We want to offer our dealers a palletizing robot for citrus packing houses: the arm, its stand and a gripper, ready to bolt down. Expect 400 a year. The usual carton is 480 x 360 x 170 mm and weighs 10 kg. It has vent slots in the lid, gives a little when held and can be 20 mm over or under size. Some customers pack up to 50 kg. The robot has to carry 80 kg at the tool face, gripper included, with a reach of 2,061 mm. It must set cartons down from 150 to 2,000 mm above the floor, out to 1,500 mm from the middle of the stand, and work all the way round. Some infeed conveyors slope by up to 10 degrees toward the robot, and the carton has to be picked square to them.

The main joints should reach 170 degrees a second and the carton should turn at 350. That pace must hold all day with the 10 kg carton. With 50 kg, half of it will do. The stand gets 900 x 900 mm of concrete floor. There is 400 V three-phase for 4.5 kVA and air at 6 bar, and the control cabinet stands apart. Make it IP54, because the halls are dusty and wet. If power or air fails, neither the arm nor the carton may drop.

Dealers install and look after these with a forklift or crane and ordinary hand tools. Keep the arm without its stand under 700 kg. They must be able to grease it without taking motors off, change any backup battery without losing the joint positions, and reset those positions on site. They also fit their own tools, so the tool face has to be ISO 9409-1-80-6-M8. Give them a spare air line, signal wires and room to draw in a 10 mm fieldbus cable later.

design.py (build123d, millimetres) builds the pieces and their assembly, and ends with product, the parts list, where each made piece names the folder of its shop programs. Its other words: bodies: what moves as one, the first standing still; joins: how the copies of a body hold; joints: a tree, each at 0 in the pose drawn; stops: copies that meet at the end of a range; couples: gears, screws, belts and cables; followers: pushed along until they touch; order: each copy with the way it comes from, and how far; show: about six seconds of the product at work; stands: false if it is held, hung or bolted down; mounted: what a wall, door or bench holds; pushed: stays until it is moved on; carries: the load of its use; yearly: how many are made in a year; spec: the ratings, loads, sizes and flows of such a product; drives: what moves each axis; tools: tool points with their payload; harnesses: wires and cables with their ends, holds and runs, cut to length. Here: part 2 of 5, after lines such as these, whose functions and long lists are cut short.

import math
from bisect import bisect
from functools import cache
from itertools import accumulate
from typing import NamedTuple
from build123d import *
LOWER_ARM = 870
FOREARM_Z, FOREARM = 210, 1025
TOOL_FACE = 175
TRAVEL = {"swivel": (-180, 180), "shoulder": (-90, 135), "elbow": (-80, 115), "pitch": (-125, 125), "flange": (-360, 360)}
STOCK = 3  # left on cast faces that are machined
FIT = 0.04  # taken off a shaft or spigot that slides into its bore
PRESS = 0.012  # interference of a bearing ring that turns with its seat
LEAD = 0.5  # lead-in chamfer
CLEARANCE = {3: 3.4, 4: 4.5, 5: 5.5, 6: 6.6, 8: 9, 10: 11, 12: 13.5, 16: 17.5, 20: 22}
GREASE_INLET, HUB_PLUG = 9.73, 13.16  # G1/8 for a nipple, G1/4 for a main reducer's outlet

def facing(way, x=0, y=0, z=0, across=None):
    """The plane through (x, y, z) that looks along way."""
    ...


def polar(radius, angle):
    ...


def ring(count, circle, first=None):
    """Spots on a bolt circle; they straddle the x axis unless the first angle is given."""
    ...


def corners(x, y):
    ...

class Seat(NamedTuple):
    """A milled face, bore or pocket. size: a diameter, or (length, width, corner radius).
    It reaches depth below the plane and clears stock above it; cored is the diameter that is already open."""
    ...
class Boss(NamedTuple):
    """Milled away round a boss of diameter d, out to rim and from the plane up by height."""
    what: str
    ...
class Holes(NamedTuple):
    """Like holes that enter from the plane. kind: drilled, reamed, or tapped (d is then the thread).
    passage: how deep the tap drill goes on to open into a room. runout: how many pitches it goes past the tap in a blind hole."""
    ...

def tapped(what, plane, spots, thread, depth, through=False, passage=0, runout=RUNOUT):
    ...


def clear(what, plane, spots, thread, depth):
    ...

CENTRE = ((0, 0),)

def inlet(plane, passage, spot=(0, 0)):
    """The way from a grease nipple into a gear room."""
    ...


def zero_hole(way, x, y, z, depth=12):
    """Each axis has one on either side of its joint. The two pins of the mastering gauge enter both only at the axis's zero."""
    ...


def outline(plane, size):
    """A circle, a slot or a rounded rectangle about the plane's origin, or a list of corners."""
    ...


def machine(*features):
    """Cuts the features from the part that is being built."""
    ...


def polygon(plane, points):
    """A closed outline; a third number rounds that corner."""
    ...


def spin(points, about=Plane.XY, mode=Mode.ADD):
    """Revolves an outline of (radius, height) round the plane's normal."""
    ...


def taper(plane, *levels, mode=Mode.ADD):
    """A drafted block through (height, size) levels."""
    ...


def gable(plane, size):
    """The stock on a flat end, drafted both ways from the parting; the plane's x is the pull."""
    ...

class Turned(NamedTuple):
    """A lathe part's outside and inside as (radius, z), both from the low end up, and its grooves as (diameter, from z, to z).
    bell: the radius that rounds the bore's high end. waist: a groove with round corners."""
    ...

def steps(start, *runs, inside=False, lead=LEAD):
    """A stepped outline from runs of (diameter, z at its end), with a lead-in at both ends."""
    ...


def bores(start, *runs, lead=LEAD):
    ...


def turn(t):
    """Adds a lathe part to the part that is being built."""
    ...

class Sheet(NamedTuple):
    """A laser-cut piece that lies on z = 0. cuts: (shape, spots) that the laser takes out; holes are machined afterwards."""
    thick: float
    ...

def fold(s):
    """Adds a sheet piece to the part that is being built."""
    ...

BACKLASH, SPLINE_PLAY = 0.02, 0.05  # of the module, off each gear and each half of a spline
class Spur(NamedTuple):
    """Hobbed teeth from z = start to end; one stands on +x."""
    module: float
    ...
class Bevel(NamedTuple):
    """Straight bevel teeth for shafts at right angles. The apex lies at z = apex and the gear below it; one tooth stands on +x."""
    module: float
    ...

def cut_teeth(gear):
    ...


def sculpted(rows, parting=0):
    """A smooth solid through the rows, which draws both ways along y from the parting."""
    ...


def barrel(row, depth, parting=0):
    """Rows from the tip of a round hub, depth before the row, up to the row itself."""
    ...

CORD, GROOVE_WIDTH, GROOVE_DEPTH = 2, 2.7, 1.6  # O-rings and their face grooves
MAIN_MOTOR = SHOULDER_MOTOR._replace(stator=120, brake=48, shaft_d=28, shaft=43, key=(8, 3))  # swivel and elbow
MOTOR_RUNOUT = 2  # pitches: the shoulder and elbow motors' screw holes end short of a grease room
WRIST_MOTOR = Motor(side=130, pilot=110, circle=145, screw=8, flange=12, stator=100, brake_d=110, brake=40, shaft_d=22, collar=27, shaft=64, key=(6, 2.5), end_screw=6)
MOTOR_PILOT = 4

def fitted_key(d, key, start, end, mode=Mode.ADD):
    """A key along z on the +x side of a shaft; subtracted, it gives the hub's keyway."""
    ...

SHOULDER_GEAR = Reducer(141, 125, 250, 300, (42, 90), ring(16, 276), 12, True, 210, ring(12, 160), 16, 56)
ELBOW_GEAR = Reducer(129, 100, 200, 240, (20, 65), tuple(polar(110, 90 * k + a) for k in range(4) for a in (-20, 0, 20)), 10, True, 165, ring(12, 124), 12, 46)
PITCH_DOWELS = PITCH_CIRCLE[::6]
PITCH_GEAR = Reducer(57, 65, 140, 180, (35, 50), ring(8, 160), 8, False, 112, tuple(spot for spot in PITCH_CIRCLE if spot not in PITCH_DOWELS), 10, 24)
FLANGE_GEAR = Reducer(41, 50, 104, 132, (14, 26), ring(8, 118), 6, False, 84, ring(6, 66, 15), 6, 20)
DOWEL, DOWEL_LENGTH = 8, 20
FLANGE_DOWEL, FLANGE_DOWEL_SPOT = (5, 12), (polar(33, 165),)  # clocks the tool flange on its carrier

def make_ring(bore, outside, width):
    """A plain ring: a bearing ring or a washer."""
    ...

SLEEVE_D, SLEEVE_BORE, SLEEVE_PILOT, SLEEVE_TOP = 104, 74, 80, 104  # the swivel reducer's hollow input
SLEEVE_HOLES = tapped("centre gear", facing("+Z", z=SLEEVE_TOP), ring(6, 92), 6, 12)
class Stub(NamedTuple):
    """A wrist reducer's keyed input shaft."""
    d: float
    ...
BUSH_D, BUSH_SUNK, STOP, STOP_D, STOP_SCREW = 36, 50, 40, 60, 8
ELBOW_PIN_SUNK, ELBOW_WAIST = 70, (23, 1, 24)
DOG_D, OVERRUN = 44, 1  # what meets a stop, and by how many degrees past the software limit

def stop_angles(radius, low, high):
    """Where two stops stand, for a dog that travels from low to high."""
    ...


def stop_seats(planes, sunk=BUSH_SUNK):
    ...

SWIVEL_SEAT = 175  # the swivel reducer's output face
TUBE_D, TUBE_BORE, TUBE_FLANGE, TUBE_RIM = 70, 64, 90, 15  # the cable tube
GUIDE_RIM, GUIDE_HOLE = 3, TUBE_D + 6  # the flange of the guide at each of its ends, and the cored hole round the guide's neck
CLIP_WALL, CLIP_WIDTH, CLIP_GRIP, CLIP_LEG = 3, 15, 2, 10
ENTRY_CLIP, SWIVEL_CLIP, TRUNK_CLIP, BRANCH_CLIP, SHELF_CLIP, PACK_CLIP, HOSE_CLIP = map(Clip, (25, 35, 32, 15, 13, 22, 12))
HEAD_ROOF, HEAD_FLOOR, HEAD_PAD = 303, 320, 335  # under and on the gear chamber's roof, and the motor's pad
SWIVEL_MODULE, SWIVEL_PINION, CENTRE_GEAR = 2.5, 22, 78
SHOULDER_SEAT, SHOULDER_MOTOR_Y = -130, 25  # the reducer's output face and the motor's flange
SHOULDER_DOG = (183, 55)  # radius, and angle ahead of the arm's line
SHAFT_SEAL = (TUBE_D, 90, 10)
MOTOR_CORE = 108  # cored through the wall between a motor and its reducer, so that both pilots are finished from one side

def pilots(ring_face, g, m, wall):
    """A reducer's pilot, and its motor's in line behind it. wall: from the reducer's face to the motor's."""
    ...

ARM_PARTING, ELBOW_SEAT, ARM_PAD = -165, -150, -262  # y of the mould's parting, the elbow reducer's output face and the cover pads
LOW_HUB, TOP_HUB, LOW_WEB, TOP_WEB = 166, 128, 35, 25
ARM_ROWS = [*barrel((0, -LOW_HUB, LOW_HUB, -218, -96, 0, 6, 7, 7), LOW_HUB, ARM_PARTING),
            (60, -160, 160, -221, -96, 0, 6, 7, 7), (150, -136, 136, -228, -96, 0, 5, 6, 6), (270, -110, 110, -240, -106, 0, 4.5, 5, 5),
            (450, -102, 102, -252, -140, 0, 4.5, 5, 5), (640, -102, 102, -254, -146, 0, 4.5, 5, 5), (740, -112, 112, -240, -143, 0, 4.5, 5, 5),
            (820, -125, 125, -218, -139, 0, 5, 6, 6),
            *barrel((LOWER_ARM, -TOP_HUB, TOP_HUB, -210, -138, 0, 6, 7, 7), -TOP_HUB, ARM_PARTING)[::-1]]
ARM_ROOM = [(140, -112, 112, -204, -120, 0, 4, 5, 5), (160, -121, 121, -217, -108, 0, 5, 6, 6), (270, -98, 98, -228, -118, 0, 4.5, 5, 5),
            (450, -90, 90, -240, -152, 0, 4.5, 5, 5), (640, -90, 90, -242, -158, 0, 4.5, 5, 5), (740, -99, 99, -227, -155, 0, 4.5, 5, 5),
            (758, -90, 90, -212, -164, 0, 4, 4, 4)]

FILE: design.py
ARM_WINDOWS = [facing("-Y", 0, ARM_PAD, z) for z in (330, 610)]  # core windows, closed by the covers that carry the harness
WINDOW, COVER_D, COVER_SPOTS = 70, 120, ring(4, 100, 0)
INNER_WINDOW, INNER_COVER_D, INNER_SPOTS = facing("+Y", 0, -149, ARM_WINDOWS[1].origin.Z), 98, ring(4, 86)  # a third, under a sunk cover
ELBOW_DOG = 153
ARM_LOW, ARM_TOP = facing("+Y", y=SHOULDER_SEAT), facing("+Y", 0, ELBOW_SEAT, LOWER_ARM)
ARM_INNER = [Seat("rim of the shoulder seat", ARM_LOW.offset(5), SHOULDER_GEAR.case_d + 4, stock=STOCK, cored=198),
             Seat("shoulder seat", ARM_LOW.offset(5), SHOULDER_GEAR.carrier_d, 5, fit=True),
             Seat("rim of the elbow seat", ARM_TOP.offset(5), ELBOW_GEAR.case_d + 6, stock=9, cored=153),
             Seat("elbow seat", ARM_TOP.offset(5), ELBOW_GEAR.carrier_d, 5, fit=True),
             Seat("recess of the inner cover", INNER_WINDOW, INNER_COVER_D + 2, stock=6, cored=WINDOW - 4),
             Seat("stub of the gate", facing("+Y", 0, ARM_PARTING - 2, -LOW_HUB - 17), (80, 40, 12), stock=50)]
ARM_OUTER = [Seat("seat of the shoulder screws", facing("-Y", y=SHOULDER_SEAT - LOW_WEB), 192, stock=STOCK),
             Seat("seat of the elbow screws", facing("-Y", 0, ELBOW_SEAT - TOP_WEB, LOWER_ARM), 150, stock=STOCK),
             *[Seat("pad of a cover", window, COVER_D + 14, stock=STOCK, cored=WINDOW - 4) for window in ARM_WINDOWS]]
ARM_SHOULDER_HOLES = clear("shoulder carrier screws", ARM_OUTER[0].plane, SHOULDER_GEAR.carrier_spots, 16, LOW_WEB)
ARM_ELBOW_HOLES = clear("elbow carrier screws", ARM_OUTER[1].plane, ELBOW_GEAR.carrier_spots, 12, TOP_WEB)
ARM_COVER_HOLES = [tapped("cover", window, COVER_SPOTS, 6, 12) for window in ARM_WINDOWS]
ARM_INNER_HOLES = tapped("inner cover", INNER_WINDOW, INNER_SPOTS, 4, 11, True)
# The grease outlets, through which a key also frees each motor from its input gear
ARM_HUB_HOLES = [tapped("hub plug", seat.plane, CENTRE, HUB_PLUG, 15, passage=web + 5) for seat, web in zip(ARM_OUTER, (LOW_WEB, TOP_WEB))]
ARM_TOOLING = clear("tooling holes", ARM_TOP.offset(12), ring(2, 226, 0), 8, 72)
ARM_FEATURES = [ARM_TOOLING, *ARM_INNER, *ARM_OUTER, ARM_SHOULDER_HOLES, ARM_ELBOW_HOLES, *ARM_COVER_HOLES, ARM_INNER_HOLES, *ARM_HUB_HOLES,
                zero_hole("+X", 162, -130, 45, 14), zero_hole("-X", -TOP_HUB, ARM_PARTING, LOWER_ARM - 40, 13)]


@cache
def arm_skin():
    with BuildPart() as skin:
        add(sculpted(ARM_ROWS, ARM_PARTING))
        for window in ARM_WINDOWS:
            taper(window, (-30, COVER_D + 24), (STOCK, COVER_D + 2))
        x, z = polar(SHOULDER_DOG[0], 90 - SHOULDER_DOG[1])
        spin([(0, ARM_PARTING - 24), (DOG_D / 2 + 6, ARM_PARTING - 24, 18), (DOG_D / 2 + 7, ARM_PARTING), (DOG_D / 2 + 1, -88, 30), (DOG_D / 2 - 1, -48, 4), (0, -48)], facing("+Y", x, 0, z))
        spin([(0, -152), (DOG_D / 2 + 7, -152), (DOG_D / 2 + 1, -132, 20), (DOG_D / 2 - 1, -96, 4), (0, -96)], facing("+Y", z=LOWER_ARM - ELBOW_DOG))
        spin([(0, STOCK), (100, STOCK), (102, 5 + STOCK), (129, 5 + STOCK), (131, 45), (0, 45)], ARM_LOW, Mode.SUBTRACT)
        spin([(0, STOCK), (78, STOCK), (80, 20), (0, 20)], ARM_TOP, Mode.SUBTRACT)
        for seat, radius in zip(ARM_OUTER, (118, 88)):
            spin([(0, STOCK), (radius, STOCK, 8), (radius + 8, 80), (0, 80)], seat.plane, Mode.SUBTRACT)
    return skin.part


@cache
def arm_core():
    with BuildPart() as core:
        add(sculpted(ARM_ROOM, -185))
        for window in ARM_WINDOWS:
            taper(window, (-50, WINDOW + 3), (35, WINDOW - 2))
        taper(INNER_WINDOW, (-20, WINDOW + 1), (35, WINDOW - 2))
    return core.part


def make_lower_arm():
    with BuildPart() as arm:
        add(arm_skin())
        add(arm_core(), mode=Mode.SUBTRACT)
        machine(*ARM_FEATURES)
    return arm.part


# ------------------------------------------------------------------ Elbow housing
ELBOW_MOTOR_Y = -20
ELBOW_RING = ELBOW_SEAT + ELBOW_GEAR.flange[1]
MOTOR_WALL, HOUSING_FRONT, HOUSING_TOP, SHELF = 160, 335, 322, 138
WRIST_MODULE, WRIST_PINION, SHAFT_GEAR = 2, 28, 40
WRIST_OFFSET = WRIST_MODULE * (WRIST_PINION + SHAFT_GEAR) / 2
QUILL_D, QUILL, QUILL_FLANGE_D, QUILL_FLANGE = 56, 110, 100, 10  # the bearing sleeves at both ends of the forearm
ROOT_D, ROOT_SPOTS, ROOT_DOWEL = 180, ring(8, 158), ((79, 0),)  # the forearm's rear flange
ELBOW_AT = facing("+Y", y=ELBOW_SEAT, across=(0, 0, 1))
ELBOW_MOTOR_AT = ELBOW_AT.offset(ELBOW_MOTOR_Y - ELBOW_SEAT)
WRIST_MOTORS_AT = [facing("-X", MOTOR_WALL, side * WRIST_OFFSET, FOREARM_Z, across=(0, side, 0)) for side in (-1, 1)]  # pitch, flange
ELBOW_ROWS = [*barrel((0, -136, 150, -82, 34, 30, 7, 3, 3), 136),
              (60, -126, 196, -88, 68, 105, 6, 2, 2.6), (110, -94, 248, -114, 116, 156, 3.6, 1.8, 2.5), (150, -44, 296, -138, 138, 170, 2.4, 1.9, 2.5),
              (210, 40, 320, -139, 139, 170, 2.6, 2.6, 2.6), (274, 66, 316, -135, 135, 170, 2.6, 2.6, 2.6), (308, 84, 304, -104, 104, 182, 3, 3, 3),
              (318, 120, 280, -52, 52, 198, 3.4, 3.4, 3.4)]
ELBOW_ROOM = [(44, 60, 166, -66, 40, 110, 4, 2.5, 2.6), (70, 40, 189, -70, 50, 118, 5, 2.2, 2.6), (110, 30, 231, -80, 82, 158, 3.4, 2.3, 2.5), (156, 60, 284, -104, 104, 172, 2.4, 2.5, 2.5),
              (210, 90, 306, -122, 122, 172, 2.6, 2.6, 2.6), (270, 100, 302, -121, 121, 172, 2.6, 2.6, 2.6), (298, 120, 288, -90, 90, 182, 3, 3, 3)]

ELBOW_RING_AT = facing("-Y", y=ELBOW_RING)
ELBOW_STOPS = [Plane(ELBOW_RING_AT.location * Rot(0, 0, -90 - a) * Pos(ELBOW_DOG, 0)) for a in stop_angles(ELBOW_DOG, *TRAVEL["elbow"])]
ELBOW_RIGHT = [Seat("face of the elbow reducer", ELBOW_RING_AT, ELBOW_GEAR.flange_d + 6, stock=STOCK, cored=190),
               *[Seat("face of a stop", plane, STOP_D + 8, stock=2 * STOCK) for plane in ELBOW_STOPS], *stop_seats(ELBOW_STOPS, ELBOW_PIN_SUNK),
               *pilots(ELBOW_RING_AT, ELBOW_GEAR, MAIN_MOTOR, ELBOW_MOTOR_Y - ELBOW_RING)]
ELBOW_LEFT = [Seat("floor of the motor recess", ELBOW_MOTOR_AT, 244, stock=STOCK, cored=MOTOR_CORE)]
ELBOW_CASE_HOLES = clear("elbow case screws", ELBOW_MOTOR_AT, ELBOW_GEAR.case_spots, 10, ELBOW_MOTOR_Y - ELBOW_RING)
ELBOW_MOTOR_HOLES = tapped("elbow motor", ELBOW_MOTOR_AT, MAIN_MOTOR.spots, 12, 20, runout=MOTOR_RUNOUT)
ELBOW_BACK = [Seat("face of the wrist motors", facing("-X", MOTOR_WALL, 0, SHELF + 90), (350, 167, 32), stock=7),
              *[Seat("pilot of a wrist motor", at, WRIST_MOTOR.pilot, MOTOR_PILOT + 1, cored=66, fit=True) for at in WRIST_MOTORS_AT]]
ELBOW_WRIST_MOTOR_HOLES = [tapped("wrist motor", at, WRIST_MOTOR.spots, 8, 15) for at in WRIST_MOTORS_AT]
ELBOW_NOSE = facing("+X", HOUSING_FRONT, 0, FOREARM_Z)
ELBOW_FRONT = [Seat("face of the forearm", ELBOW_NOSE, ROOT_D + 10, stock=6, cored=90),
               Seat("seat of the quill", ELBOW_NOSE, QUILL_FLANGE_D, QUILL_FLANGE / 2, cored=90, fit=True)]
ELBOW_FRONT_HOLES = [tapped("forearm", ELBOW_NOSE, ROOT_SPOTS, 10, 23), Holes("dowel", ELBOW_NOSE, ROOT_DOWEL, DOWEL, DOWEL_LENGTH / 2 + 1, "reamed")]
ELBOW_TOP = Seat("pad of the saddle", facing("+Z", 230, 0, HOUSING_TOP), (170, 120, 12), stock=6)
ELBOW_CLIP = facing("+Z", -22, 0, SHELF, across=(-1, 0, 0))
SADDLE_SPOTS = corners(55, 30)
ELBOW_SADDLE_HOLES = tapped("saddle", ELBOW_TOP.plane, SADDLE_SPOTS, 6, 12)
ELBOW_REST = Seat("rest of the fixture", facing("-X", -133, -37, 50), (106, 180, 3), stock=12)
ELBOW_INLET = inlet(facing("-X", ELBOW_REST.plane.origin.X, -35, -19), 82)  # from behind, between two case screws
SPUR_WALL = facing("-X", MOTOR_WALL, 0, FOREARM_Z + 78)
SPUR_INLET, SPUR_VENT = inlet(SPUR_WALL, 28, (-40, 0)), tapped("spur gears' vent", SPUR_WALL, ((40, 0),), 6, 8, passage=28)
SPUR_OUTLET = tapped("spur gears' outlet", Plane((202, 0, 64), z_dir=(1, 0, -1)), CENTRE, 6, 10, passage=26)  # at the bottom of their room
ELBOW_FEATURES = [ELBOW_REST, *ELBOW_RIGHT, *ELBOW_LEFT, *ELBOW_BACK, *ELBOW_FRONT, ELBOW_TOP, ELBOW_CASE_HOLES, ELBOW_MOTOR_HOLES, *ELBOW_WRIST_MOTOR_HOLES, *ELBOW_FRONT_HOLES,
                  ELBOW_SADDLE_HOLES, SHELF_CLIP.hole(ELBOW_CLIP, 10, False), ELBOW_INLET, SPUR_INLET, SPUR_VENT, SPUR_OUTLET, zero_hole("-X", ELBOW_REST.plane.origin.X, -56, 19)]
ELBOW_AXIS = facing("+Y")


@cache
def elbow_skin():
    with BuildPart() as skin:
        add(sculpted(ELBOW_ROWS))
        spin([(0, -110), (ROOT_D / 2 - 6, -110), (ROOT_D / 2, -20), (ROOT_D / 2, 0), (0, 0)], ELBOW_NOSE)
        gable(ELBOW_NOSE, ROOT_D)
        taper(ELBOW_RING_AT, (-40, ELBOW_GEAR.flange_d + 8), (STOCK, ELBOW_GEAR.flange_d + 2))
        spin([(0, STOCK - ELBOW_RIGHT[-2].depth), (96, STOCK - ELBOW_RIGHT[-2].depth, 3), (97, STOCK), (125, STOCK), (127, 65), (0, 65)], ELBOW_RING_AT, Mode.SUBTRACT)
        taper(facing("+Y", 230, 0, HOUSING_TOP - 14), (-45, (132, 34, 4)), (0, (140, 36, 4)), (45, (132, 34, 4)))
        for lug in ELBOW_STOPS:
            taper(lug, *((height, [(-54, -wide), (tip, 0, radius), (-54, wide)])
                         for height, wide, tip, radius in ((ELBOW_RING - 16, 40, 6, 20), (ELBOW_RING - 10, 56, 64, 28), (ELBOW_RING, 62, 76, 32), (STOCK, 58, 71, 30))))
            taper(lug, (STOCK - BUSH_SUNK, BUSH_D - 9), (2 * STOCK, BUSH_D - 5), mode=Mode.SUBTRACT)
    return skin.part


@cache
def elbow_cores():
    """The wrist gears' chamber with the motors' bay, and the elbow's recess and bore."""
    with BuildPart() as chamber:
        add(sculpted(ELBOW_ROOM, 2))
        extrude(outline(facing("+Y", MOTOR_WALL - 76, 0, SHELF + 88), (200, 200, 12)), 150, both=True, mode=Mode.SUBTRACT)
        extrude(outline(ELBOW_AXIS, 274), 150, both=True, mode=Mode.SUBTRACT)
        extrude(outline(ELBOW_STOPS[0], STOP_D + 16), -ELBOW_PIN_SUNK - 28, mode=Mode.SUBTRACT)
        spin([(0, MOTOR_WALL + 16), (46, MOTOR_WALL + 16, 4), (46, HOUSING_FRONT + 45), (0, HOUSING_FRONT + 46)], facing("+X", z=FOREARM_Z))
        for at in WRIST_MOTORS_AT:
            extrude(outline(at.offset(20), 68), -60)
    with BuildPart() as bay:
        taper(facing("+Y", MOTOR_WALL - 123, 0, SHELF + 105), (-160, (234, 204, 8)), (-CLIP_WIDTH, (240, 210, 8)), (CLIP_WIDTH, (240, 210, 8)), (160, (234, 204, 8)))
    with BuildPart() as recess:
        spin([(0, -75), (MOTOR_CORE / 2 - 1, -75), (MOTOR_CORE / 2, ELBOW_MOTOR_Y + STOCK), (126, ELBOW_MOTOR_Y + STOCK, 3), (123, 126), (0, 126)], ELBOW_AXIS)
    return chamber.part, bay.part, recess.part


def make_elbow_housing():
    with BuildPart() as housing:
        add(elbow_skin())
        add(elbow_cores(), mode=Mode.SUBTRACT)
        machine(*ELBOW_FEATURES)
    return housing.part


# ------------------------------------------------------------------ Forearm (along z, from its rear face)
WRIST_JOINT = 160  # from the wrist's centre back to the forearm's end
TUBE_LENGTH = FOREARM - WRIST_JOINT - HOUSING_FRONT
ROOT_FLANGE, FOREARM_D, DRUM_D, DRUM = 18, 116, 144, 125
COLLAR = 140  # where the thicker root steps down to the tube
DRUM_SPOTS = tuple(polar(62, angle) for angle in (44, 78, 108, 180, -108, -78, -44))  # where a straight driver passes the wrist housing
DRUM_DOWEL = ((62, 0),)
FOREARM_PAD = facing("+X", FOREARM_D / 2 + 5, 0, TUBE_LENGTH - DRUM - 28)  # for the user's hose clamp
FOREARM_PAD_HOLES = tapped("hose clamp", FOREARM_PAD, ((-12, 0), (12, 0)), 5, 7)
ROOT_RIB = facing("+X", 0, 70, 65)  # on top of the root
FOREARM_ROOT, FOREARM_END = facing("-Z"), facing("+Z", z=TUBE_LENGTH)
FOREARM_ROOT_HOLES = clear("root screws", FOREARM_ROOT, ROOT_SPOTS, 10, ROOT_FLANGE)
ROOT_SCREW_SEAT = Boss("seat of the root screws", facing("+Z", z=ROOT_FLANGE), 137, ROOT_D + 4, 6)
SHIM = 0.5  # each is picked to fit; those on both sides of the front quill's flange set the bevel pinion


def quill_seat(face):
    return [Seat("groove of the O-ring", face, QUILL_FLANGE_D + 2 * GROOVE_WIDTH, GROOVE_DEPTH, cored=84),
            Seat("seat of the quill", face.offset(-GROOVE_DEPTH), QUILL_FLANGE_D, QUILL_FLANGE / 2 + SHIM - GROOVE_DEPTH, cored=84, fit=True)]


FOREARM_REAR = [Seat("root face", FOREARM_ROOT, ROOT_D + 10, stock=6, cored=84), *quill_seat(FOREARM_ROOT),
                ROOT_SCREW_SEAT, FOREARM_ROOT_HOLES, Holes("dowel", FOREARM_ROOT, ROOT_DOWEL, DOWEL, DOWEL_LENGTH / 2 + 1, "reamed")]
FOREARM_FRONT = [Seat("wrist face", FOREARM_END, DRUM_D + 10, stock=6, cored=84), *quill_seat(FOREARM_END),
                 tapped("wrist screws", FOREARM_END, DRUM_SPOTS, 8, 18), Holes("dowel", FOREARM_END, DRUM_DOWEL, DOWEL, DOWEL_LENGTH / 2 + 1, "reamed")]


@cache
def forearm_skin():
    drum = TUBE_LENGTH - DRUM
    with BuildPart() as skin:
        spin([(0, 0), (ROOT_D / 2, 0), (ROOT_D / 2, ROOT_FLANGE), (68, ROOT_FLANGE), (67.5, 60, 120), (FOREARM_D / 2 + 5, COLLAR, 4), (FOREARM_D / 2 + 1.5, COLLAR + 4, 4),
              (FOREARM_D / 2, drum - 14, 12), (DRUM_D / 2, drum - 2, 8), (DRUM_D / 2, TUBE_LENGTH), (0, TUBE_LENGTH)])
        taper(FOREARM_PAD, (-12, (48, 24, 6)), (0, (44, 20, 4)))
        taper(ROOT_RIB, (-10, (23, 75, 6)), (0, (24, 76, 6)), (10, (23, 75, 6)))
        gable(FOREARM_ROOT, ROOT_D)
        gable(ROOT_SCREW_SEAT.plane, ROOT_D)
        gable(FOREARM_END, DRUM_D)
    return skin.part


@cache
def forearm_core():
    """Leaves a wall that thickens from 9 mm behind the drum to 14.5 at the root, so that it freezes toward the riser there."""
    drum = TUBE_LENGTH - DRUM
    with BuildPart() as core:
        spin([(0, -61), (43, -60), (43, 14), (53, 28, 10), (53, 60, 100), (FOREARM_D / 2 - 9, 130, 200), (FOREARM_D / 2 - 9, drum - 10, 40),
              (DRUM_D / 2 - 11, drum + 15, 20), (DRUM_D / 2 - 11, TUBE_LENGTH - 60, 20), (43, TUBE_LENGTH - 20), (43, TUBE_LENGTH + 60), (0, TUBE_LENGTH + 61)])
    return core.part


def make_forearm():
    with BuildPart() as forearm:
        add(forearm_skin())
        add(forearm_core(), mode=Mode.SUBTRACT)
        machine(*FOREARM_REAR, *FOREARM_FRONT, FOREARM_PAD_HOLES)
    return forearm.part


# ------------------------------------------------------------------ Wrist housing (about the wrist's centre)
PITCH_SEAT = -107  # y of the pitch reducer's output face
PITCH_AT = facing("+Y", y=PITCH_SEAT, across=(-1, 0, 0))
WRIST_FLANGE, NECK_D, TONGUE_D = 14, 74, 104
HAUNCH_Y, HAUNCH = -25, ((-148, 50, 58), (-84, 52, 90), (-28, 50, 62))  # an oval haunch leads the neck into the reducer's flange: x, width and height
TRUNNION_D, TRUNNION_ROOT, CARTRIDGE_FACE = 70, 38, 63  # the left cheek's bearing seat
CARTRIDGE_D, CARTRIDGE_FLANGE_D, CARTRIDGE_SPOTS = 45, 66, ring(4, 57)
WRIST_BACK, WRIST_RIGHT, WRIST_LEFT = facing("-X", x=-WRIST_JOINT), facing("-Y", y=PITCH_SEAT + PITCH_GEAR.flange[1]), facing("+Y", y=CARTRIDGE_FACE)
WRIST_JOINT_HOLES = clear("wrist screws", WRIST_BACK, DRUM_SPOTS, 8, WRIST_FLANGE)
WRIST_SCREW_SEAT = Boss("seat of the wrist screws", facing("+X", x=WRIST_FLANGE - WRIST_JOINT), 107, DRUM_D + 4, 6)
TRUNNION = Boss("trunnion", facing("+Y", y=TRUNNION_ROOT), TRUNNION_D, TRUNNION_D + 36, CARTRIDGE_FACE - TRUNNION_ROOT)
WRIST_REAR_SIDE = [Seat("joint face", WRIST_BACK, DRUM_D + 10, stock=6, cored=48),
                   Seat("seat of the quill's flange", WRIST_BACK, QUILL_FLANGE_D, QUILL_FLANGE / 2 + SHIM, cored=48, fit=True),
                   Seat("bore of the quill", WRIST_BACK.offset(-QUILL_FLANGE / 2 - SHIM), QUILL_D, 101, cored=48, fit=True),
                   WRIST_SCREW_SEAT, WRIST_JOINT_HOLES, Holes("dowel", WRIST_BACK, DRUM_DOWEL, DOWEL, WRIST_FLANGE, "reamed", True)]
HAUNCH_SPOTS = PITCH_GEAR.case_spots[3:5]
WRIST_CASE_HOLES = tapped("pitch case screws", WRIST_RIGHT, tuple(spot for spot in PITCH_GEAR.case_spots if spot not in HAUNCH_SPOTS), 8, 26, True)
HAUNCH_HOLES = tapped("pitch case screws at the haunch", WRIST_RIGHT, HAUNCH_SPOTS, 8, 18)
WRIST_RIGHT_SIDE = [Seat("face of the pitch reducer", WRIST_RIGHT, PITCH_GEAR.flange_d + 10, stock=6, cored=78),
                    Seat("pilot of the pitch reducer", WRIST_RIGHT, PITCH_GEAR.case_d, PITCH_GEAR.length - PITCH_GEAR.flange[1] + 0.5, cored=78, fit=True),
                    Seat("room of the bevel gears", WRIST_RIGHT.offset(-15), 86, 66, cored=36), WRIST_CASE_HOLES, HAUNCH_HOLES]
WRIST_CARTRIDGE_HOLES = tapped("cartridge", WRIST_LEFT, CARTRIDGE_SPOTS, 4, 11)
PITCH_GREASE = [tapped("pitch grease", facing(way, -6, 8, side * TONGUE_D / 2), CENTRE, 6, 10, True) for way, side in (("+Z", 1), ("-Z", -1))]
NECK_PAD = facing("+Y", -126, 53)  # for the user's hose clamp
NECK_PAD_HOLE = tapped("hose clamp", NECK_PAD, CENTRE, 6, 10)
WRIST_ZERO = zero_hole("+Z", 0, -46, PITCH_GEAR.flange_d / 2)  # the pitch axis is mastered with the tool square to the forearm
WRIST_LEFT_SIDE = [Seat("face of the trunnion", WRIST_LEFT, TRUNNION_D + 14, stock=5, cored=36), TRUNNION,
                   Seat("bore of the cartridge", WRIST_LEFT, CARTRIDGE_D, 47, cored=36, fit=True), WRIST_CARTRIDGE_HOLES]

@cache
def wrist_skin():
    right, back, rim = WRIST_RIGHT.origin.Y, -WRIST_JOINT, PITCH_GEAR.flange_d / 2
    with BuildPart() as skin:
        spin([(0, right), (rim, right), (rim, -34, 5), (TONGUE_D / 2, -30, 6), (TONGUE_D / 2, TRUNNION_ROOT + 1.5, 8), (TRUNNION_D / 2 + STOCK, TRUNNION_ROOT + STOCK),
              (TRUNNION_D / 2 + STOCK, CARTRIDGE_FACE), (0, CARTRIDGE_FACE)], facing("+Y", across=(0, 0, 1)))
        spin([(0, back), (DRUM_D / 2, back), (DRUM_D / 2, back + WRIST_FLANGE), (53, back + WRIST_FLANGE), (50, back + 25, 10), (NECK_D / 2, -102, 60), (NECK_D / 2, -30), (0, -30)], facing("+X", across=(0, 0, -1)))
        for x, width, height in HAUNCH:
            with BuildSketch(facing("+X", x, HAUNCH_Y)):
                Ellipse(width / 2, height / 2)
        loft()
        taper(facing("+Z", *NECK_PAD.offset(-10).origin), (-9, (17.5, 19.5, 3)), (0, (18, 20, 3)), (9, (17.5, 19.5, 3)))
        for face, d in ((WRIST_RIGHT, 2 * rim), (WRIST_LEFT, TRUNNION_D + 2 * STOCK), (WRIST_BACK, DRUM_D), (WRIST_SCREW_SEAT.plane, DRUM_D)):
            gable(Plane(face.origin, x_dir=(0, 0, 1), z_dir=face.z_dir), d)
    return skin.part


@cache
def wrist_core():
    with BuildPart() as core:
        spin([(0, -96), (40, -95), (40, 17, 3), (19, 17), (19, 95), (0, 96)], facing("+Y"))
        spin([(0, -201), (25, -200), (25, -61), (29, -57), (29, -28), (0, -28)], facing("+X", across=(0, 0, 1)))
    return core.part


def make_wrist_housing():
    with BuildPart() as housing:
        add(wrist_skin())
        add(wrist_core(), mode=Mode.SUBTRACT)
        machine(*WRIST_REAR_SIDE, *WRIST_RIGHT_SIDE, *WRIST_LEFT_SIDE, *PITCH_GREASE, WRIST_ZERO, NECK_PAD_HOLE)
        chamfer(housing.faces().sort_by(Axis.Y)[-1].outer_wire().edges(), LEAD)
    return housing.part


# The seal of the pitch joint runs on a hardened and ground sleeve, which is shrunk onto the trunnion and leads the lip on by a cone
TRUNNION_SEAL, TRACK = (75, 90, 8), 12
SEAL_SLEEVE = Turned([(TRUNNION_SEAL[0] / 2, 0), (TRUNNION_SEAL[0] / 2, TRACK - 3), (TRUNNION_SEAL[0] / 2 - 1.4, TRACK)], bores(0, (TRUNNION_D - 0.04, TRACK), lead=0.3))


def make_seal_sleeve():
    with BuildPart() as sleeve:
        turn(SEAL_SLEEVE)
    return sleeve.part


# ------------------------------------------------------------------ Tilting body (about the wrist's centre, the tool toward -z)
SIDE_MODULE, SIDE_GEAR = 2.5, 34
CROSS = SIDE_MODULE * SIDE_GEAR  # from the pitch axis down to the cross shaft
TOOL_FLANGE = 11
FLANGE_AT = facing("+Z", z=TOOL_FLANGE - TOOL_FACE)
CHEEK_D, CHEEK_IN, CHEEK_OUT, CHEEK_SEAT = 120, 40, 92, 4
LUG_DROP, LUG_WIDTH = 116, 114  # the pad that the right cheek is screwed to
DOME_D, SEAL_BOSS = 59, 102  # over the mitre gears, and round the seal: cast faces pass those of the wrist housing by 3 mm or more
SUPPORT_SEAT, SUPPORT_FLOAT = 20, 1  # the reducer locates the joint, so the support bearing's outer ring slides in its seat
TILT_SEAL = facing("-Y", y=CHEEK_IN)
TILT_BOTTOM = facing("-Z", z=TOOL_FLANGE - TOOL_FACE + FLANGE_GEAR.flange[1])
TILT_COVER = facing("+Y", 0, CHEEK_OUT, -CROSS / 2, across=(0, 0, 1))
TILT_CROSS = facing("+Y", 0, CARTRIDGE_FACE, -CROSS)
TILT_LUG = facing("-Y", 0, PITCH_SEAT + CHEEK_SEAT, -LUG_DROP)
GEAR_COVER_SPOTS = corners(CROSS / 2 + 38, 38) + corners(25, 54)
CHEEK_SPOTS, CHEEK_DOWELS = corners(26, 9) + corners(46, 9), ((-36, 0), (36, 0))
TILT_COVER_HOLES = tapped("gear cover", TILT_COVER, GEAR_COVER_SPOTS, 5, 10)
TILT_CARTRIDGE_HOLES = tapped("cartridge", TILT_CROSS, CARTRIDGE_SPOTS, 4, 11)
TILT_LEFT_SIDE = [Seat("face of the gear cover", TILT_COVER, (CROSS + CHEEK_D + 10, CHEEK_D + 10, CHEEK_D / 2 + 5), stock=5),
                  Seat("room of the spur gears", TILT_COVER, (CROSS + 95, 95, 47.5), CHEEK_OUT - CARTRIDGE_FACE),
                  Seat("bore of the cartridge", TILT_CROSS, CARTRIDGE_D, 60, cored=36, fit=True), TILT_COVER_HOLES, TILT_CARTRIDGE_HOLES]
TILT_RIGHT_SIDE = [Seat("pad of the cheek", TILT_LUG, (LUG_WIDTH + 30, 64, 32), stock=5),
                   Seat("face round the seal", TILT_SEAL, SEAL_BOSS + 4, stock=STOCK + 1, cored=78),
                   Seat("seat of the support bearing and its seal", TILT_SEAL, 90, SUPPORT_SEAT + SUPPORT_FLOAT, cored=78, fit=True),
                   tapped("cheek", TILT_LUG, CHEEK_SPOTS, 8, 16), Holes("dowels", TILT_LUG, CHEEK_DOWELS, DOWEL, DOWEL_LENGTH / 2 + 1, "reamed")]
TILT_CASE_HOLES = tapped("flange case screws", TILT_BOTTOM, FLANGE_GEAR.case_spots, 6, 11)
FLANGE_GREASE = [tapped("flange grease", facing(way, side * FLANGE_GEAR.flange_d / 2, -6, -107), CENTRE, 6, 9, passage=44) for way, side in (("+X", 1), ("-X", -1))]
TILT_ZERO = zero_hole("-X", -65, 16, -117, 9)
TILT_UNDERSIDE = [Seat("face of the flange reducer", TILT_BOTTOM, FLANGE_GEAR.flange_d + 4, stock=8, cored=94),
                  Seat("pilot of the flange reducer", TILT_BOTTOM, FLANGE_GEAR.case_d, FLANGE_GEAR.length - FLANGE_GEAR.flange[1] + 0.5, cored=40, fit=True),
                  Seat("room of the mitre gears", TILT_BOTTOM.offset(-24), 48, 30), TILT_CASE_HOLES]


@cache
def tilt_skin():
    rim, low, dome = FLANGE_GEAR.flange_d / 2, TILT_BOTTOM.origin.Z, DOME_D / 2
    with BuildPart() as skin:
        extrude(outline(TILT_COVER.offset(10), (CROSS + CHEEK_D, CHEEK_D, CHEEK_D / 2)), -70)
        extrude(polygon(Plane.XY, [(0, CHEEK_IN + 1), (70, CHEEK_IN + 2.4), (70, CHEEK_OUT + 2.5), (0, CHEEK_OUT + 4), (-70, CHEEK_OUT + 2.5), (-70, CHEEK_IN + 2.4)]),
                200, both=True, mode=Mode.INTERSECT)
        extrude(outline(TILT_SEAL, SEAL_BOSS), -5)
        gable(TILT_SEAL, SEAL_BOSS)
        spin([(0, low), (rim, low), (rim, -98, 14), (dome, -93, 3), (dome, dome - CROSS - 0.5, dome - 0.5), (0, dome - CROSS)])
        gable(TILT_BOTTOM, 2 * rim)
        extrude(outline(facing("+Y", z=-CROSS), DOME_D - 1), CHEEK_IN + 5)
        taper(facing("+X", 0, TILT_LUG.origin.Y + 34, -LUG_DROP - 0.5), (-LUG_WIDTH / 2, (73.6, 37.6, 4)), (0, (76, 40, 4)), (LUG_WIDTH / 2, (73.6, 37.6, 4)))
    return skin.part


@cache
def tilt_core():
    with BuildPart() as core:
        spin([(0, 14), (41, 15), (41, CHEEK_OUT), (0, CHEEK_OUT)], facing("+Y"))
        extrude(outline(TILT_COVER.offset(28), (CROSS + 89, 89, 44.5)), CARTRIDGE_FACE + STOCK - CHEEK_OUT - 28)
        extrude(outline(TILT_CROSS.offset(5), CARTRIDGE_D - 2 * STOCK), -60)
        spin([(0, -51), (21, -51, 3), (21, -21), (49, -21, 3), (49, 35), (0, 36)], TILT_BOTTOM)
    return core.part


def make_tilting_body():
    with BuildPart() as body:
        add(tilt_skin())
        add(tilt_core(), mode=Mode.SUBTRACT)
        machine(*TILT_LEFT_SIDE, *TILT_RIGHT_SIDE, *TILT_UNDERSIDE, *FLANGE_GREASE, TILT_ZERO)
    return body.part


# ------------------------------------------------------------------ Cheek and gear cover of the tilting body (each lies on its joint face)
CHEEK, CHEEK_WEB = 24, 16
CHEEK_AT = facing("-Y", y=PITCH_SEAT + CHEEK_SEAT)
CHEEK_LUG = facing("+Z", y=-LUG_DROP, z=CHEEK_WEB)
CHEEK_CARRIER_HOLES = clear("pitch carrier screws", facing("+Z", z=CHEEK_WEB), PITCH_GEAR.carrier_spots, PITCH_GEAR.carrier_screw, CHEEK_WEB - CHEEK_SEAT)
CHEEK_LUG_HOLES = clear("cheek screws", CHEEK_LUG, CHEEK_SPOTS, 8, CHEEK_WEB)
CHEEK_ZERO = zero_hole("+Y", -20, 72, 9)
# The seat centres the cheek on the carrier, so the carrier's dowels stand in radial slots and only clock it
DOWEL_SLOT, DOWEL_SLOT_WIDTH = DOWEL + 2, DOWEL + 0.1
CHEEK_SLOTS = [Seat("dowel slot", facing("-Z", x, y, CHEEK_SEAT), (DOWEL_SLOT, DOWEL_SLOT_WIDTH, DOWEL_SLOT_WIDTH / 2), CHEEK_WEB - CHEEK_SEAT + 1, fit=True) for x, y in PITCH_DOWELS]
CHEEK_FEATURES = [Seat("joint face", facing("-Z", y=-33), (160, 230, 12), stock=STOCK), Seat("seat of the carrier", facing("-Z"), PITCH_GEAR.carrier_d, CHEEK_SEAT, fit=True),
                  Seat("recess of the carrier screws", facing("+Z", z=CHEEK), 108, CHEEK - CHEEK_WEB), Seat("recess of the cheek screws", CHEEK_LUG.offset(CHEEK - CHEEK_WEB), (LUG_WIDTH - 2, 36, 9), CHEEK - CHEEK_WEB),
                  CHEEK_CARRIER_HOLES, CHEEK_LUG_HOLES, Holes("dowels", CHEEK_LUG, CHEEK_DOWELS, DOWEL, CHEEK_WEB, "reamed", True)]


@cache
def cheek_skin():
    with BuildPart() as skin:
        with BuildSketch(Plane.XY.offset(-STOCK)) as plan:
            x, y = polar(PITCH_GEAR.case_d / 2 + 4, -4)
            with BuildLine():
                Polyline((-x, y), (-LUG_WIDTH / 2 - 7, -LUG_DROP - 24), (LUG_WIDTH / 2 + 7, -LUG_DROP - 24), (x, y))
                ThreePointArc((x, y), (0, PITCH_GEAR.case_d / 2 + 4), (-x, y))
            make_face()
            fillet(plan.vertices().group_by(Axis.Y)[0], 16)
        extrude(amount=CHEEK + STOCK, taper=3)
        fillet(skin.edges().group_by(Axis.Z)[-1], 10)
    return skin.part


def make_cheek():
    with BuildPart() as cheek:
        add(cheek_skin())
        machine(*CHEEK_FEATURES, *CHEEK_SLOTS, CHEEK_ZERO)
    return cheek.part


COVER_RIM, COVER_DOME = 8, 17
GASKET, SQUEEZED = 2, 1.7
COVER_GASKET = Sheet(GASKET, (CROSS + CHEEK_D, CHEEK_D, CHEEK_D / 2), ((CLEARANCE[5], GEAR_COVER_SPOTS), (TILT_LEFT_SIDE[1].size, CENTRE)))
GEAR_COVER_HOLES = clear("cover screws", facing("+Z", z=COVER_RIM), GEAR_COVER_SPOTS, 5, COVER_RIM)
WRIST_INLET, WRIST_OUTLET = (tapped(what, facing("+Z", side * CROSS / 2, 0, COVER_DOME), CENTRE, d, 8, True) for what, side, d in (("grease inlet", -1, GREASE_INLET), ("grease outlet", 1, 6)))
GEAR_COVER_FEATURES = [Seat("joint face", facing("-Z"), (CROSS + CHEEK_D + 10, CHEEK_D + 10, 12), stock=STOCK),
                       *[Seat("spot face", Plane(place), 11, stock=COVER_DOME - COVER_RIM) for place in GEAR_COVER_HOLES.places()], GEAR_COVER_HOLES, WRIST_INLET, WRIST_OUTLET]


def slots(*levels):
    return [outline(Plane.XY.offset(z), (CROSS + d, d, d / 2)) for z, d in levels]


@cache
def gear_cover_skin():
    with BuildPart() as skin:
        loft(slots((-STOCK, CHEEK_D), (COVER_RIM + 1, CHEEK_D - 1), (COVER_DOME, 88)), ruled=True)
        fillet(skin.edges().group_by(Axis.Z)[-1] + skin.edges().group_by(Axis.Z)[-3], 5)
    return skin.part


@cache
def gear_cover_core():
    with BuildPart() as core:
        loft(slots((-20, 90), (-STOCK, 92), (3, 90), (COVER_DOME - 8, 72)), ruled=True)
    return core.part


def make_gear_cover():
    with BuildPart() as cover:
        add(gear_cover_skin())
        add(gear_cover_core(), mode=Mode.SUBTRACT)
        machine(*GEAR_COVER_FEATURES)
    return cover.part


# ------------------------------------------------------------------ Swivel gears and cable tube
TUBE_TOP = HEAD_ROOF + SHAFT_SEAL[2] - 1 - SWIVEL_SEAT
CABLE_TUBE = Turned(steps(-TUBE_RIM, (TUBE_FLANGE - FIT, -0.1), (TUBE_D, TUBE_TOP), lead=1), bores(-TUBE_RIM, (TUBE_BORE, TUBE_TOP), lead=1))
GUIDE, GUIDE_BORE = 11, TUBE_BORE - 1  # a bell mouth at each end keeps the harness off the steel and the castings
CABLE_GUIDE = Turned(steps(0, (TUBE_FLANGE - 0.3, GUIDE_RIM), (GUIDE_HOLE - 1.5, GUIDE)), [*bores(0, (GUIDE_BORE, GUIDE))[:2], (GUIDE_BORE / 2, GUIDE)], bell=5)
CENTRE_TEETH, CENTRE_WEB = Spur(SWIVEL_MODULE, CENTRE_GEAR, 0, 20), 10
CENTRE_BLANK = Turned(steps(0, (CENTRE_TEETH.tip_d, CENTRE_TEETH.end)), bores(0, (SLEEVE_PILOT, CENTRE_WEB), (108, CENTRE_TEETH.end)))
CENTRE_HOLES = clear("centre gear screws", facing("+Z", z=CENTRE_WEB), SLEEVE_HOLES.spots, 6, CENTRE_WEB)
CLAMP = 0.5  # a hub is this much longer than its shaft, so that the end screw draws it tight
SWIVEL_TEETH, SWIVEL_HUB_END = Spur(SWIVEL_MODULE, SWIVEL_PINION, -57, -34), -MAIN_MOTOR.shaft - CLAMP  # measured from the motor's flange
SWIVEL_BLANK = Turned(steps(SWIVEL_TEETH.start, (SWIVEL_TEETH.tip_d, SWIVEL_TEETH.end), (46, -MAIN_MOTOR.collar)),
                      bores(SWIVEL_TEETH.start, (36, SWIVEL_HUB_END), (MAIN_MOTOR.shaft_d, -MAIN_MOTOR.collar)))


def make_cable_tube():
    with BuildPart() as tube:
        turn(CABLE_TUBE)
    return tube.part


def make_cable_guide():
    with BuildPart() as guide:
        turn(CABLE_GUIDE)
    return guide.part


def make_centre_gear():
    with BuildPart() as gear:
        turn(CENTRE_BLANK)
        machine(CENTRE_HOLES)
        cut_teeth(CENTRE_TEETH)
    return gear.part


def make_swivel_pinion():
    with BuildPart() as pinion:
        turn(SWIVEL_BLANK)
        fitted_key(MAIN_MOTOR.shaft_d, MAIN_MOTOR.key, SWIVEL_HUB_END, -MAIN_MOTOR.collar, Mode.SUBTRACT)
        cut_teeth(SWIVEL_TEETH)
    return pinion.part


# ------------------------------------------------------------------ Concentric shafts of the wrist; z runs from the back of a quill's flange
class Bearing(NamedTuple):
    number: str
    bore: float
    outside: float
    width: float
    inner_ring: float
    ball: float = 0  # drawn, as a ring, only where the balls alone locate the outer ring


SHAFT_BEARING, STUB_BEARING = Bearing("6005", 25, 47, 12, 32), Bearing("6901", 12, 24, 6, 15.8)
CROSS_BEARING, SUPPORT_BEARING = Bearing("6001", 12, 28, 8, 17.1), Bearing("6814", TRUNNION_D, 90, 10, 77, 5.5)
NEEDLE_D, NEEDLE = 16, 10  # HK1210
# Each gear room is shut off from the forearm by a lip seal in the quill, one between the two shafts, and an O-ring round the quill's flange.
QUILL_SEAL, STUB_SEAL, QUILL_RING, QUILL_GROOVE = (25, 42, 7), (12, NEEDLE_D, 3), (97, 1.5), (97.6, 6.5, 8.5)
SEAL_END = SHAFT_BEARING.width + 1 + QUILL_SEAL[2]
HEAD_SHOULDER, HEAD_RELIEF = 21.5, 1.5  # a 6901's shoulder touches only its outer ring
JOURNAL, NEEDLE_SEAT, HEAD_SEAT = SHAFT_BEARING.bore + PRESS, NEEDLE_D - 2 * PRESS, STUB_BEARING.outside - PRESS
QUILL_SEAT, CARTRIDGE_SEAT = SHAFT_BEARING.outside, CROSS_BEARING.outside  # J7 for the rings that stand still, each against a shoulder
APEX = WRIST_JOINT + QUILL_FLANGE / 2
MITRE_FRONT, MITRE_BACK = 14, 29  # from the apex
HUB = MITRE_BACK - MITRE_FRONT
SHAFT_HEAD = APEX - MITRE_BACK
SHAFT_COLLAR, SHAFT_BORE, CIRCLIP_GROOVE = -4, 15, (23.9, -1.3, 0)  # DIN 471, 25 x 1.2
OUTER_SPLINE, INNER_SPLINE = Spur(1, 22, -41, -17, SPLINE_PLAY), Spur(0.5, 22, -75, -55, SPLINE_PLAY)
STUB_D, STUB_COLLAR, STUB_END = STUB_BEARING.bore, -45, SHAFT_HEAD + HUB - CLAMP
NEEDLE_END = OUTER_SPLINE.start + STUB_SEAL[2] + 0.5 + NEEDLE
KEY, KEY_LENGTH, KEY_DEPTH = (4, 1.5), 10, 2.5  # DIN 6885 A, 4 x 4 x 10
BEVEL_MODULE = 2.5
PINION_TEETH, WHEEL_TEETH, MITRE_TEETH = Bevel(BEVEL_MODULE, 20, 32, APEX), Bevel(BEVEL_MODULE, 32, 20), Bevel(BEVEL_MODULE, 16, 16)


def keyseat(z):
    return Seat("keyseat", facing("+X", STUB_D / 2, 0, z, across=(0, 0, 1)), (KEY_LENGTH, KEY[0], KEY[0] / 2), KEY_DEPTH)


def end_hole(way, z):
    return tapped("end screw", facing(way, z=z), CENTRE, 5, 11)


def hollow_shaft(head):
    """A spline, a neck for the hob, a circlip groove and two journals, under a head of the given outline. The gear's bearing passes the first journal, which is the smaller."""
    tail = steps(OUTER_SPLINE.start, (OUTER_SPLINE.tip_d, SHAFT_COLLAR), (SHAFT_BEARING.bore, SEAL_END + 2), (JOURNAL, QUILL), (SHAFT_BEARING.inner_ring, QUILL + 2))[:-2]
    shoulder = SHAFT_HEAD - STUB_BEARING.width
    inside = bores(OUTER_SPLINE.start, (NEEDLE_SEAT, NEEDLE_END), (SHAFT_BORE, shoulder - HEAD_RELIEF), (HEAD_SHOULDER, shoulder), (HEAD_SEAT, SHAFT_HEAD))
    return Turned(tail + head, inside, ((19, OUTER_SPLINE.end, SHAFT_COLLAR), CIRCLIP_GROOVE, (24.5, SEAL_END + 2, QUILL - SHAFT_BEARING.width - 2)))


QUILL_BLANK = Turned(steps(0, (QUILL_FLANGE_D - FIT, QUILL_FLANGE), (QUILL_D - FIT, QUILL)),
                     bores(0, (QUILL_SEAT, SHAFT_BEARING.width), (QUILL_SEAL[1], SEAL_END), (40, QUILL - SHAFT_BEARING.width), (QUILL_SEAT, QUILL)), (QUILL_GROOVE,))
PITCH_TEETH = Spur(WRIST_MODULE, SHAFT_GEAR, QUILL + 6, QUILL + 22)
PITCH_SHAFT = hollow_shaft(steps(QUILL, (SHAFT_BEARING.inner_ring, PITCH_TEETH.start), (PITCH_TEETH.tip_d, PITCH_TEETH.end), (34, SHAFT_HEAD))[2:])
PINION_CROWN = PINION_TEETH.crown(MITRE_BACK)
PINION_SHAFT = hollow_shaft([(SHAFT_BEARING.inner_ring / 2, QUILL + 2), (PINION_CROWN[0][0], QUILL + 2), *PINION_CROWN])
# The inner spline is entered blind: a tapered nose picks up the drooping tube and centres it before either spline engages.
PILOT_D, PILOT_TIP, PILOT, PILOT_LAND = 9.6, 5, 14, 5
STUB_NOSE = [(PILOT_TIP / 2, INNER_SPLINE.start - PILOT), (PILOT_D / 2, INNER_SPLINE.start - PILOT_LAND), (PILOT_D / 2, INNER_SPLINE.start), (STUB_D / 2, INNER_SPLINE.start + 1)]
STUB_BLANK = Turned(STUB_NOSE + steps(INNER_SPLINE.start, (STUB_D, NEEDLE_END + 2), (14, SHAFT_HEAD - STUB_BEARING.width), (STUB_D, STUB_END))[2:],
                    grooves=((9.5, INNER_SPLINE.end, STUB_COLLAR),))
STUB_KEYSEAT, STUB_HOLE = keyseat(SHAFT_HEAD + HUB / 2), end_hole("+Z", STUB_END)
FLANGE_TEETH = Spur(WRIST_MODULE, SHAFT_GEAR, 1, HUB)
FLANGE_BLANK = Turned(steps(0, (19, FLANGE_TEETH.start), (FLANGE_TEETH.tip_d, HUB)), bores(0, (STUB_D, HUB)))
PINION_HUB = WRIST_MOTOR.shaft - WRIST_MOTOR.collar + CLAMP
WRIST_TEETH = Spur(WRIST_MODULE, WRIST_PINION, 0, 18)
WRIST_BLANK = Turned(steps(0, (WRIST_TEETH.tip_d, WRIST_TEETH.end), (40, PINION_HUB)), bores(0, (WRIST_MOTOR.shaft_d, PINION_HUB)))


def make_quill():
    with BuildPart() as quill:
        turn(QUILL_BLANK)
    return quill.part


def make_pitch_gear_shaft():
    with BuildPart() as shaft:
        turn(PITCH_SHAFT)
        cut_teeth(PITCH_TEETH)
        cut_teeth(OUTER_SPLINE)
    return shaft.part


def make_bevel_pinion():
    with BuildPart() as shaft:
        turn(PINION_SHAFT)
        cut_teeth(PINION_TEETH)
        cut_teeth(OUTER_SPLINE)
    return shaft.part


def make_stub_shaft():
    with BuildPart() as stub:
        turn(STUB_BLANK)
        machine(STUB_KEYSEAT, STUB_HOLE)
        cut_teeth(INNER_SPLINE)
    return stub.part


def make_flange_gear():
    with BuildPart() as gear:
        turn(FLANGE_BLANK)
        fitted_key(STUB_D, KEY, 0, HUB, Mode.SUBTRACT)
        cut_teeth(FLANGE_TEETH)
    return gear.part


def make_wrist_pinion():
    with BuildPart() as pinion:
        turn(WRIST_BLANK)
        fitted_key(WRIST_MOTOR.shaft_d, WRIST_MOTOR.key, 0, PINION_HUB, Mode.SUBTRACT)
        cut_teeth(WRIST_TEETH)
    return pinion.part


END_FLOAT, SOFT_END, WELD_SPIGOT = 0.8, 14, 8  # at each end of a drive tube; a sleeve's length between its hardened spline and the weld, and in the tube


class DriveTube(NamedTuple):
    """A tube with a splined sleeve welded into each end, between centres. Only the splines are hardened, before that, so the tube is never quenched.
    It floats between the collars of its two shafts, on splines packed with moly paste."""
    d: float
    wall: float
    spline: Spur
    collar: float

    @property
    def start(self):
        return self.collar - END_FLOAT

    @property
    def splined(self):
        return self.collar - self.spline.start + 1

    @property
    def sleeve(self):
        return self.splined + SOFT_END

    @property
    def length(self):
        return TUBE_LENGTH - QUILL_FLANGE + 2 * (self.start - self.sleeve)

    @property
    def blank(self):
        """The mouth is a funnel as wide as the shaft, and the bore is relieved behind the spline."""
        end, mouth, core = self.sleeve + WELD_SPIGOT, self.spline.tip_d / 2 + 0.25, self.spline.module * (self.spline.teeth - 2) / 2
        inside = [(mouth, 0), (core, 2 * (mouth - core)), (core, self.splined), (mouth, self.splined + 2 * (mouth - core)), (mouth, end)]
        return Turned(steps(0, (self.d, self.sleeve), (self.d - 2 * self.wall - 0.1, end)), inside)


PITCH_TUBE, FLANGE_TUBE = DriveTube(32, 2, OUTER_SPLINE, SHAFT_COLLAR), DriveTube(18, 1.5, INNER_SPLINE, STUB_COLLAR + LEAD)  # the stub's collar stops inside the funnel


def splined_sleeve(tube):
    with BuildPart() as sleeve:
        turn(tube.blank)
        extrude(polygon(Plane.XY, tube.spline.socket()), 2 * tube.sleeve, mode=Mode.SUBTRACT)
    return sleeve.part


def make_pitch_sleeve():
    return splined_sleeve(PITCH_TUBE)


def make_flange_sleeve():
    return splined_sleeve(FLANGE_TUBE)


def make_pitch_tube():
    return make_ring(PITCH_TUBE.d - 2 * PITCH_TUBE.wall, PITCH_TUBE.d, PITCH_TUBE.length)


def make_flange_tube():
    return make_ring(FLANGE_TUBE.d - 2 * FLANGE_TUBE.wall, FLANGE_TUBE.d, FLANGE_TUBE.length)


# ------------------------------------------------------------------ Gears in the wrist; z runs from the bevel gears' apex
WHEEL_FRONT, WHEEL_WEB, WHEEL_BACK = 17, 24, 41
PITCH_STUB = Stub(15, -PITCH_SEAT - WHEEL_BACK, -PITCH_SEAT - WHEEL_WEB - CLAMP, (5, 2))
FLANGE_STUB = Stub(STUB_D, FLANGE_GEAR.length, FLANGE_GEAR.length + HUB - CLAMP, KEY)
WHEEL_CROWN, MITRE_CROWN = WHEEL_TEETH.crown(WHEEL_FRONT), MITRE_TEETH.crown(MITRE_FRONT)
WHEEL_BLANK = Turned(steps(-WHEEL_BACK, (32, -33), (2 * WHEEL_CROWN[0][0], 0))[:-2] + WHEEL_CROWN, bores(-WHEEL_BACK, (PITCH_STUB.d, -WHEEL_WEB), (58, -WHEEL_FRONT)))
MITRE_BLANK = Turned(steps(-MITRE_BACK, (19, 2 - MITRE_BACK), (2 * MITRE_CROWN[0][0], 0))[:-2] + MITRE_CROWN, bores(-MITRE_BACK, (STUB_D, -MITRE_FRONT)))
CARTRIDGE_END = CARTRIDGE_FACE + SHIM + 6
CROSS_BEARINGS = (MITRE_BACK, CARTRIDGE_END - CROSS_BEARING.width)
CARTRIDGE_BLANK = Turned(steps(MITRE_BACK, (CARTRIDGE_D - FIT, CARTRIDGE_FACE + SHIM), (CARTRIDGE_FLANGE_D, CARTRIDGE_END)),
                         bores(MITRE_BACK, (CARTRIDGE_SEAT, MITRE_BACK + CROSS_BEARING.width), (24, CROSS_BEARINGS[1] - 0.1), (CARTRIDGE_SEAT, CARTRIDGE_END)))
CARTRIDGE_HOLES = clear("cartridge screws", facing("+Z", z=CARTRIDGE_END), CARTRIDGE_SPOTS, 4, 6)
CROSS_START, CROSS_END = MITRE_FRONT + CLAMP, CARTRIDGE_END + HUB - CLAMP
CROSS_BLANK = Turned(steps(CROSS_START, (STUB_D, MITRE_BACK + CROSS_BEARING.width), (16, CROSS_BEARINGS[1]), (STUB_D, CROSS_END)))
CROSS_KEYSEATS, CROSS_HOLES = [keyseat(MITRE_BACK - HUB / 2), keyseat(CARTRIDGE_END + HUB / 2)], [end_hole("-Z", CROSS_START), end_hole("+Z", CROSS_END)]
SIDE_TEETH = Spur(SIDE_MODULE, SIDE_GEAR, 5, 21)
SIDE_BLANK = Turned(steps(0, (20, SIDE_TEETH.start), (SIDE_TEETH.tip_d, SIDE_TEETH.end)), bores(0, (STUB_D, HUB), (22, SIDE_TEETH.end)))
QUILL_SHIM = Sheet(SHIM, QUILL_FLANGE_D - 0.5, ((QUILL_D + 0.5, CENTRE),))
CARTRIDGE_SHIM = Sheet(SHIM, CARTRIDGE_FLANGE_D, ((CARTRIDGE_D + 0.5, CENTRE), (CLEARANCE[4], CARTRIDGE_SPOTS)))


def make_bevel_wheel():
    with BuildPart() as wheel:
        turn(WHEEL_BLANK)
        fitted_key(PITCH_STUB.d, PITCH_STUB.key, -WHEEL_BACK, -WHEEL_WEB, Mode.SUBTRACT)
        cut_teeth(WHEEL_TEETH)
    return wheel.part


def make_mitre_gear():
    with BuildPart() as gear:
        turn(MITRE_BLANK)
        fitted_key(STUB_D, KEY, -MITRE_BACK, -MITRE_FRONT, Mode.SUBTRACT)
        cut_teeth(MITRE_TEETH)
    return gear.part


def make_cartridge():
    with BuildPart() as cartridge:
        turn(CARTRIDGE_BLANK)
        machine(CARTRIDGE_HOLES)
    return cartridge.part


def make_cross_shaft():
    with BuildPart() as shaft:
        turn(CROSS_BLANK)
        machine(*CROSS_KEYSEATS, *CROSS_HOLES)
    return shaft.part


def make_side_gear():
    with BuildPart() as gear:
        turn(SIDE_BLANK)
        fitted_key(STUB_D, KEY, 0, HUB, Mode.SUBTRACT)
        cut_teeth(SIDE_TEETH)
    return gear.part


def sheet_piece(sheet):
    with BuildPart() as piece:
        fold(sheet)
    return piece.part


def make_cover_gasket():
    return sheet_piece(COVER_GASKET)


def make_quill_shim():
    return sheet_piece(QUILL_SHIM)


def make_cartridge_shim():
    return sheet_piece(CARTRIDGE_SHIM)


# ------------------------------------------------------------------ Tool flange, ISO 9409-1-80-6-M8; its face lies on z = 0
TOOL_D, TOOL_PILOT, TOOL_SPOTS, TOOL_DOWEL, TOOL_WEB = 100, 50, ring(6, 80), ((40, 0),), 4
TOOL_BLANK = Turned(steps(0, (TOOL_D, TOOL_FLANGE), lead=1), bores(0, (TOOL_PILOT, TOOL_FLANGE)))
TOOL_CARRIER_HOLES = clear("carrier screws", facing("-Z", z=TOOL_FLANGE - TOOL_WEB), FLANGE_GEAR.carrier_spots, 6, TOOL_WEB)
TOOL_FEATURES = [*[Seat("counterbore", Plane(place), 11, stock=TOOL_FLANGE - TOOL_WEB) for place in TOOL_CARRIER_HOLES.places()], TOOL_CARRIER_HOLES,
                 tapped("tool screws", facing("-Z"), TOOL_SPOTS, 8, TOOL_FLANGE, True), Holes("dowel", facing("-Z"), TOOL_DOWEL, DOWEL, TOOL_FLANGE, "reamed", True),
                 Holes("carrier dowel", facing("-Z"), FLANGE_DOWEL_SPOT, FLANGE_DOWEL[0], TOOL_FLANGE, "reamed", True)]
TOOL_ZERO = zero_hole("-X", -TOOL_D / 2, 0, TOOL_FLANGE / 2, 9)


def make_tool_flange():
    with BuildPart() as flange:
        turn(TOOL_BLANK)
        machine(*TOOL_FEATURES, TOOL_ZERO)
    return flange.part


# ------------------------------------------------------------------ Carton clamp, measured from the tool face: a fixed jaw behind, a sliding one in front
POST_D, POST, POST_FLANGE, POST_SPIGOT, POST_SPOTS = 64, 265, 12, 20, ring(6, 44)
DECK_LENGTH, DECK_WIDTH, DECK_THICK = 560, 450, 15
DECK_Z = -POST - DECK_THICK
GIRDER_HEIGHT, GIRDER_THICK, GIRDER_Y, GIRDER_XS = 100, 12, 215, (-255, -80, 80, 255)
CARTON, CARTON_X, CARTON_Z = (360, 480, 170), -50, -560
JAW_WIDTH, JAW_HEIGHT, JAW_THICK, PAD_HEIGHT, PAD_THICK = 480, 250, 10, 140, 3
ANGLE_LONG, ANGLE_SHORT, ANGLE_WALL, ANGLE_WIDTH, ANGLE_Y = 100, 80, 12, 100, 160
ANGLE_ROOT = 5  # the radius in the angle's corner, which every grip bends
ANGLE_SEAT, ANGLE_DROP, ANGLE_SPOTS = 47, 65, corners(30, 15)  # the middles of its two hole patterns, and the pattern on the jaw
RAIL, RAIL_X, RAIL_WIDTH, RAIL_HEIGHT, RAIL_SPOTS, RAIL_WEB = 180, 189, 20, 17.5, ((-60, 0), (0, 0), (60, 0)), 9  # profile rail size 20, for the whole stroke
CARRIAGE, CARRIAGE_BODY, CARRIAGE_SPOTS = (92.2, 44, 30), 65.2, corners(25, 16)
# The cylinder stands on the fixed jaw and pulls the other with 2540 N at 6 bar. At a friction of 0.5 that holds 55 kg in a full-speed swing (1140 N) twice over.
CYLINDER_SIDE, CYLINDER, CYLINDER_BORE, CYLINDER_SPOTS, STROKE, PORT = 95.5, 134, 80, corners(36, 36), 80, 8.2  # ISO 21287
CYLINDER_DROP, ROD_D, ROD_THREAD, ROD_STUD = 52, 20, 12, 18
JAW_TRAVEL = 40  # the carton stops the jaw in mid-stroke, so the grip follows one that is small or gives
COUPLING, COUPLING_D = 57, 32  # a self-aligning coupling at each end of the pull rod keeps the jaws' tilt off the piston rod
PISTON_SWITCH, SWITCH_SLOT = (29, 32), 22  # its length and its middle, and its T-slot beside the ports: it opens 5 mm before the piston lands
ROD_END = CYLINDER + 10 + STROKE - JAW_TRAVEL
FRONT_JAW, REAR_JAW = CARTON_X + CARTON[0] / 2 + PAD_THICK, CARTON_X - CARTON[0] / 2 - PAD_THICK  # their inner faces
SLIDING_ANGLES = [Pos(FRONT_JAW + JAW_THICK, side * ANGLE_Y, DECK_Z - CARRIAGE[2]) for side in (1, -1)]
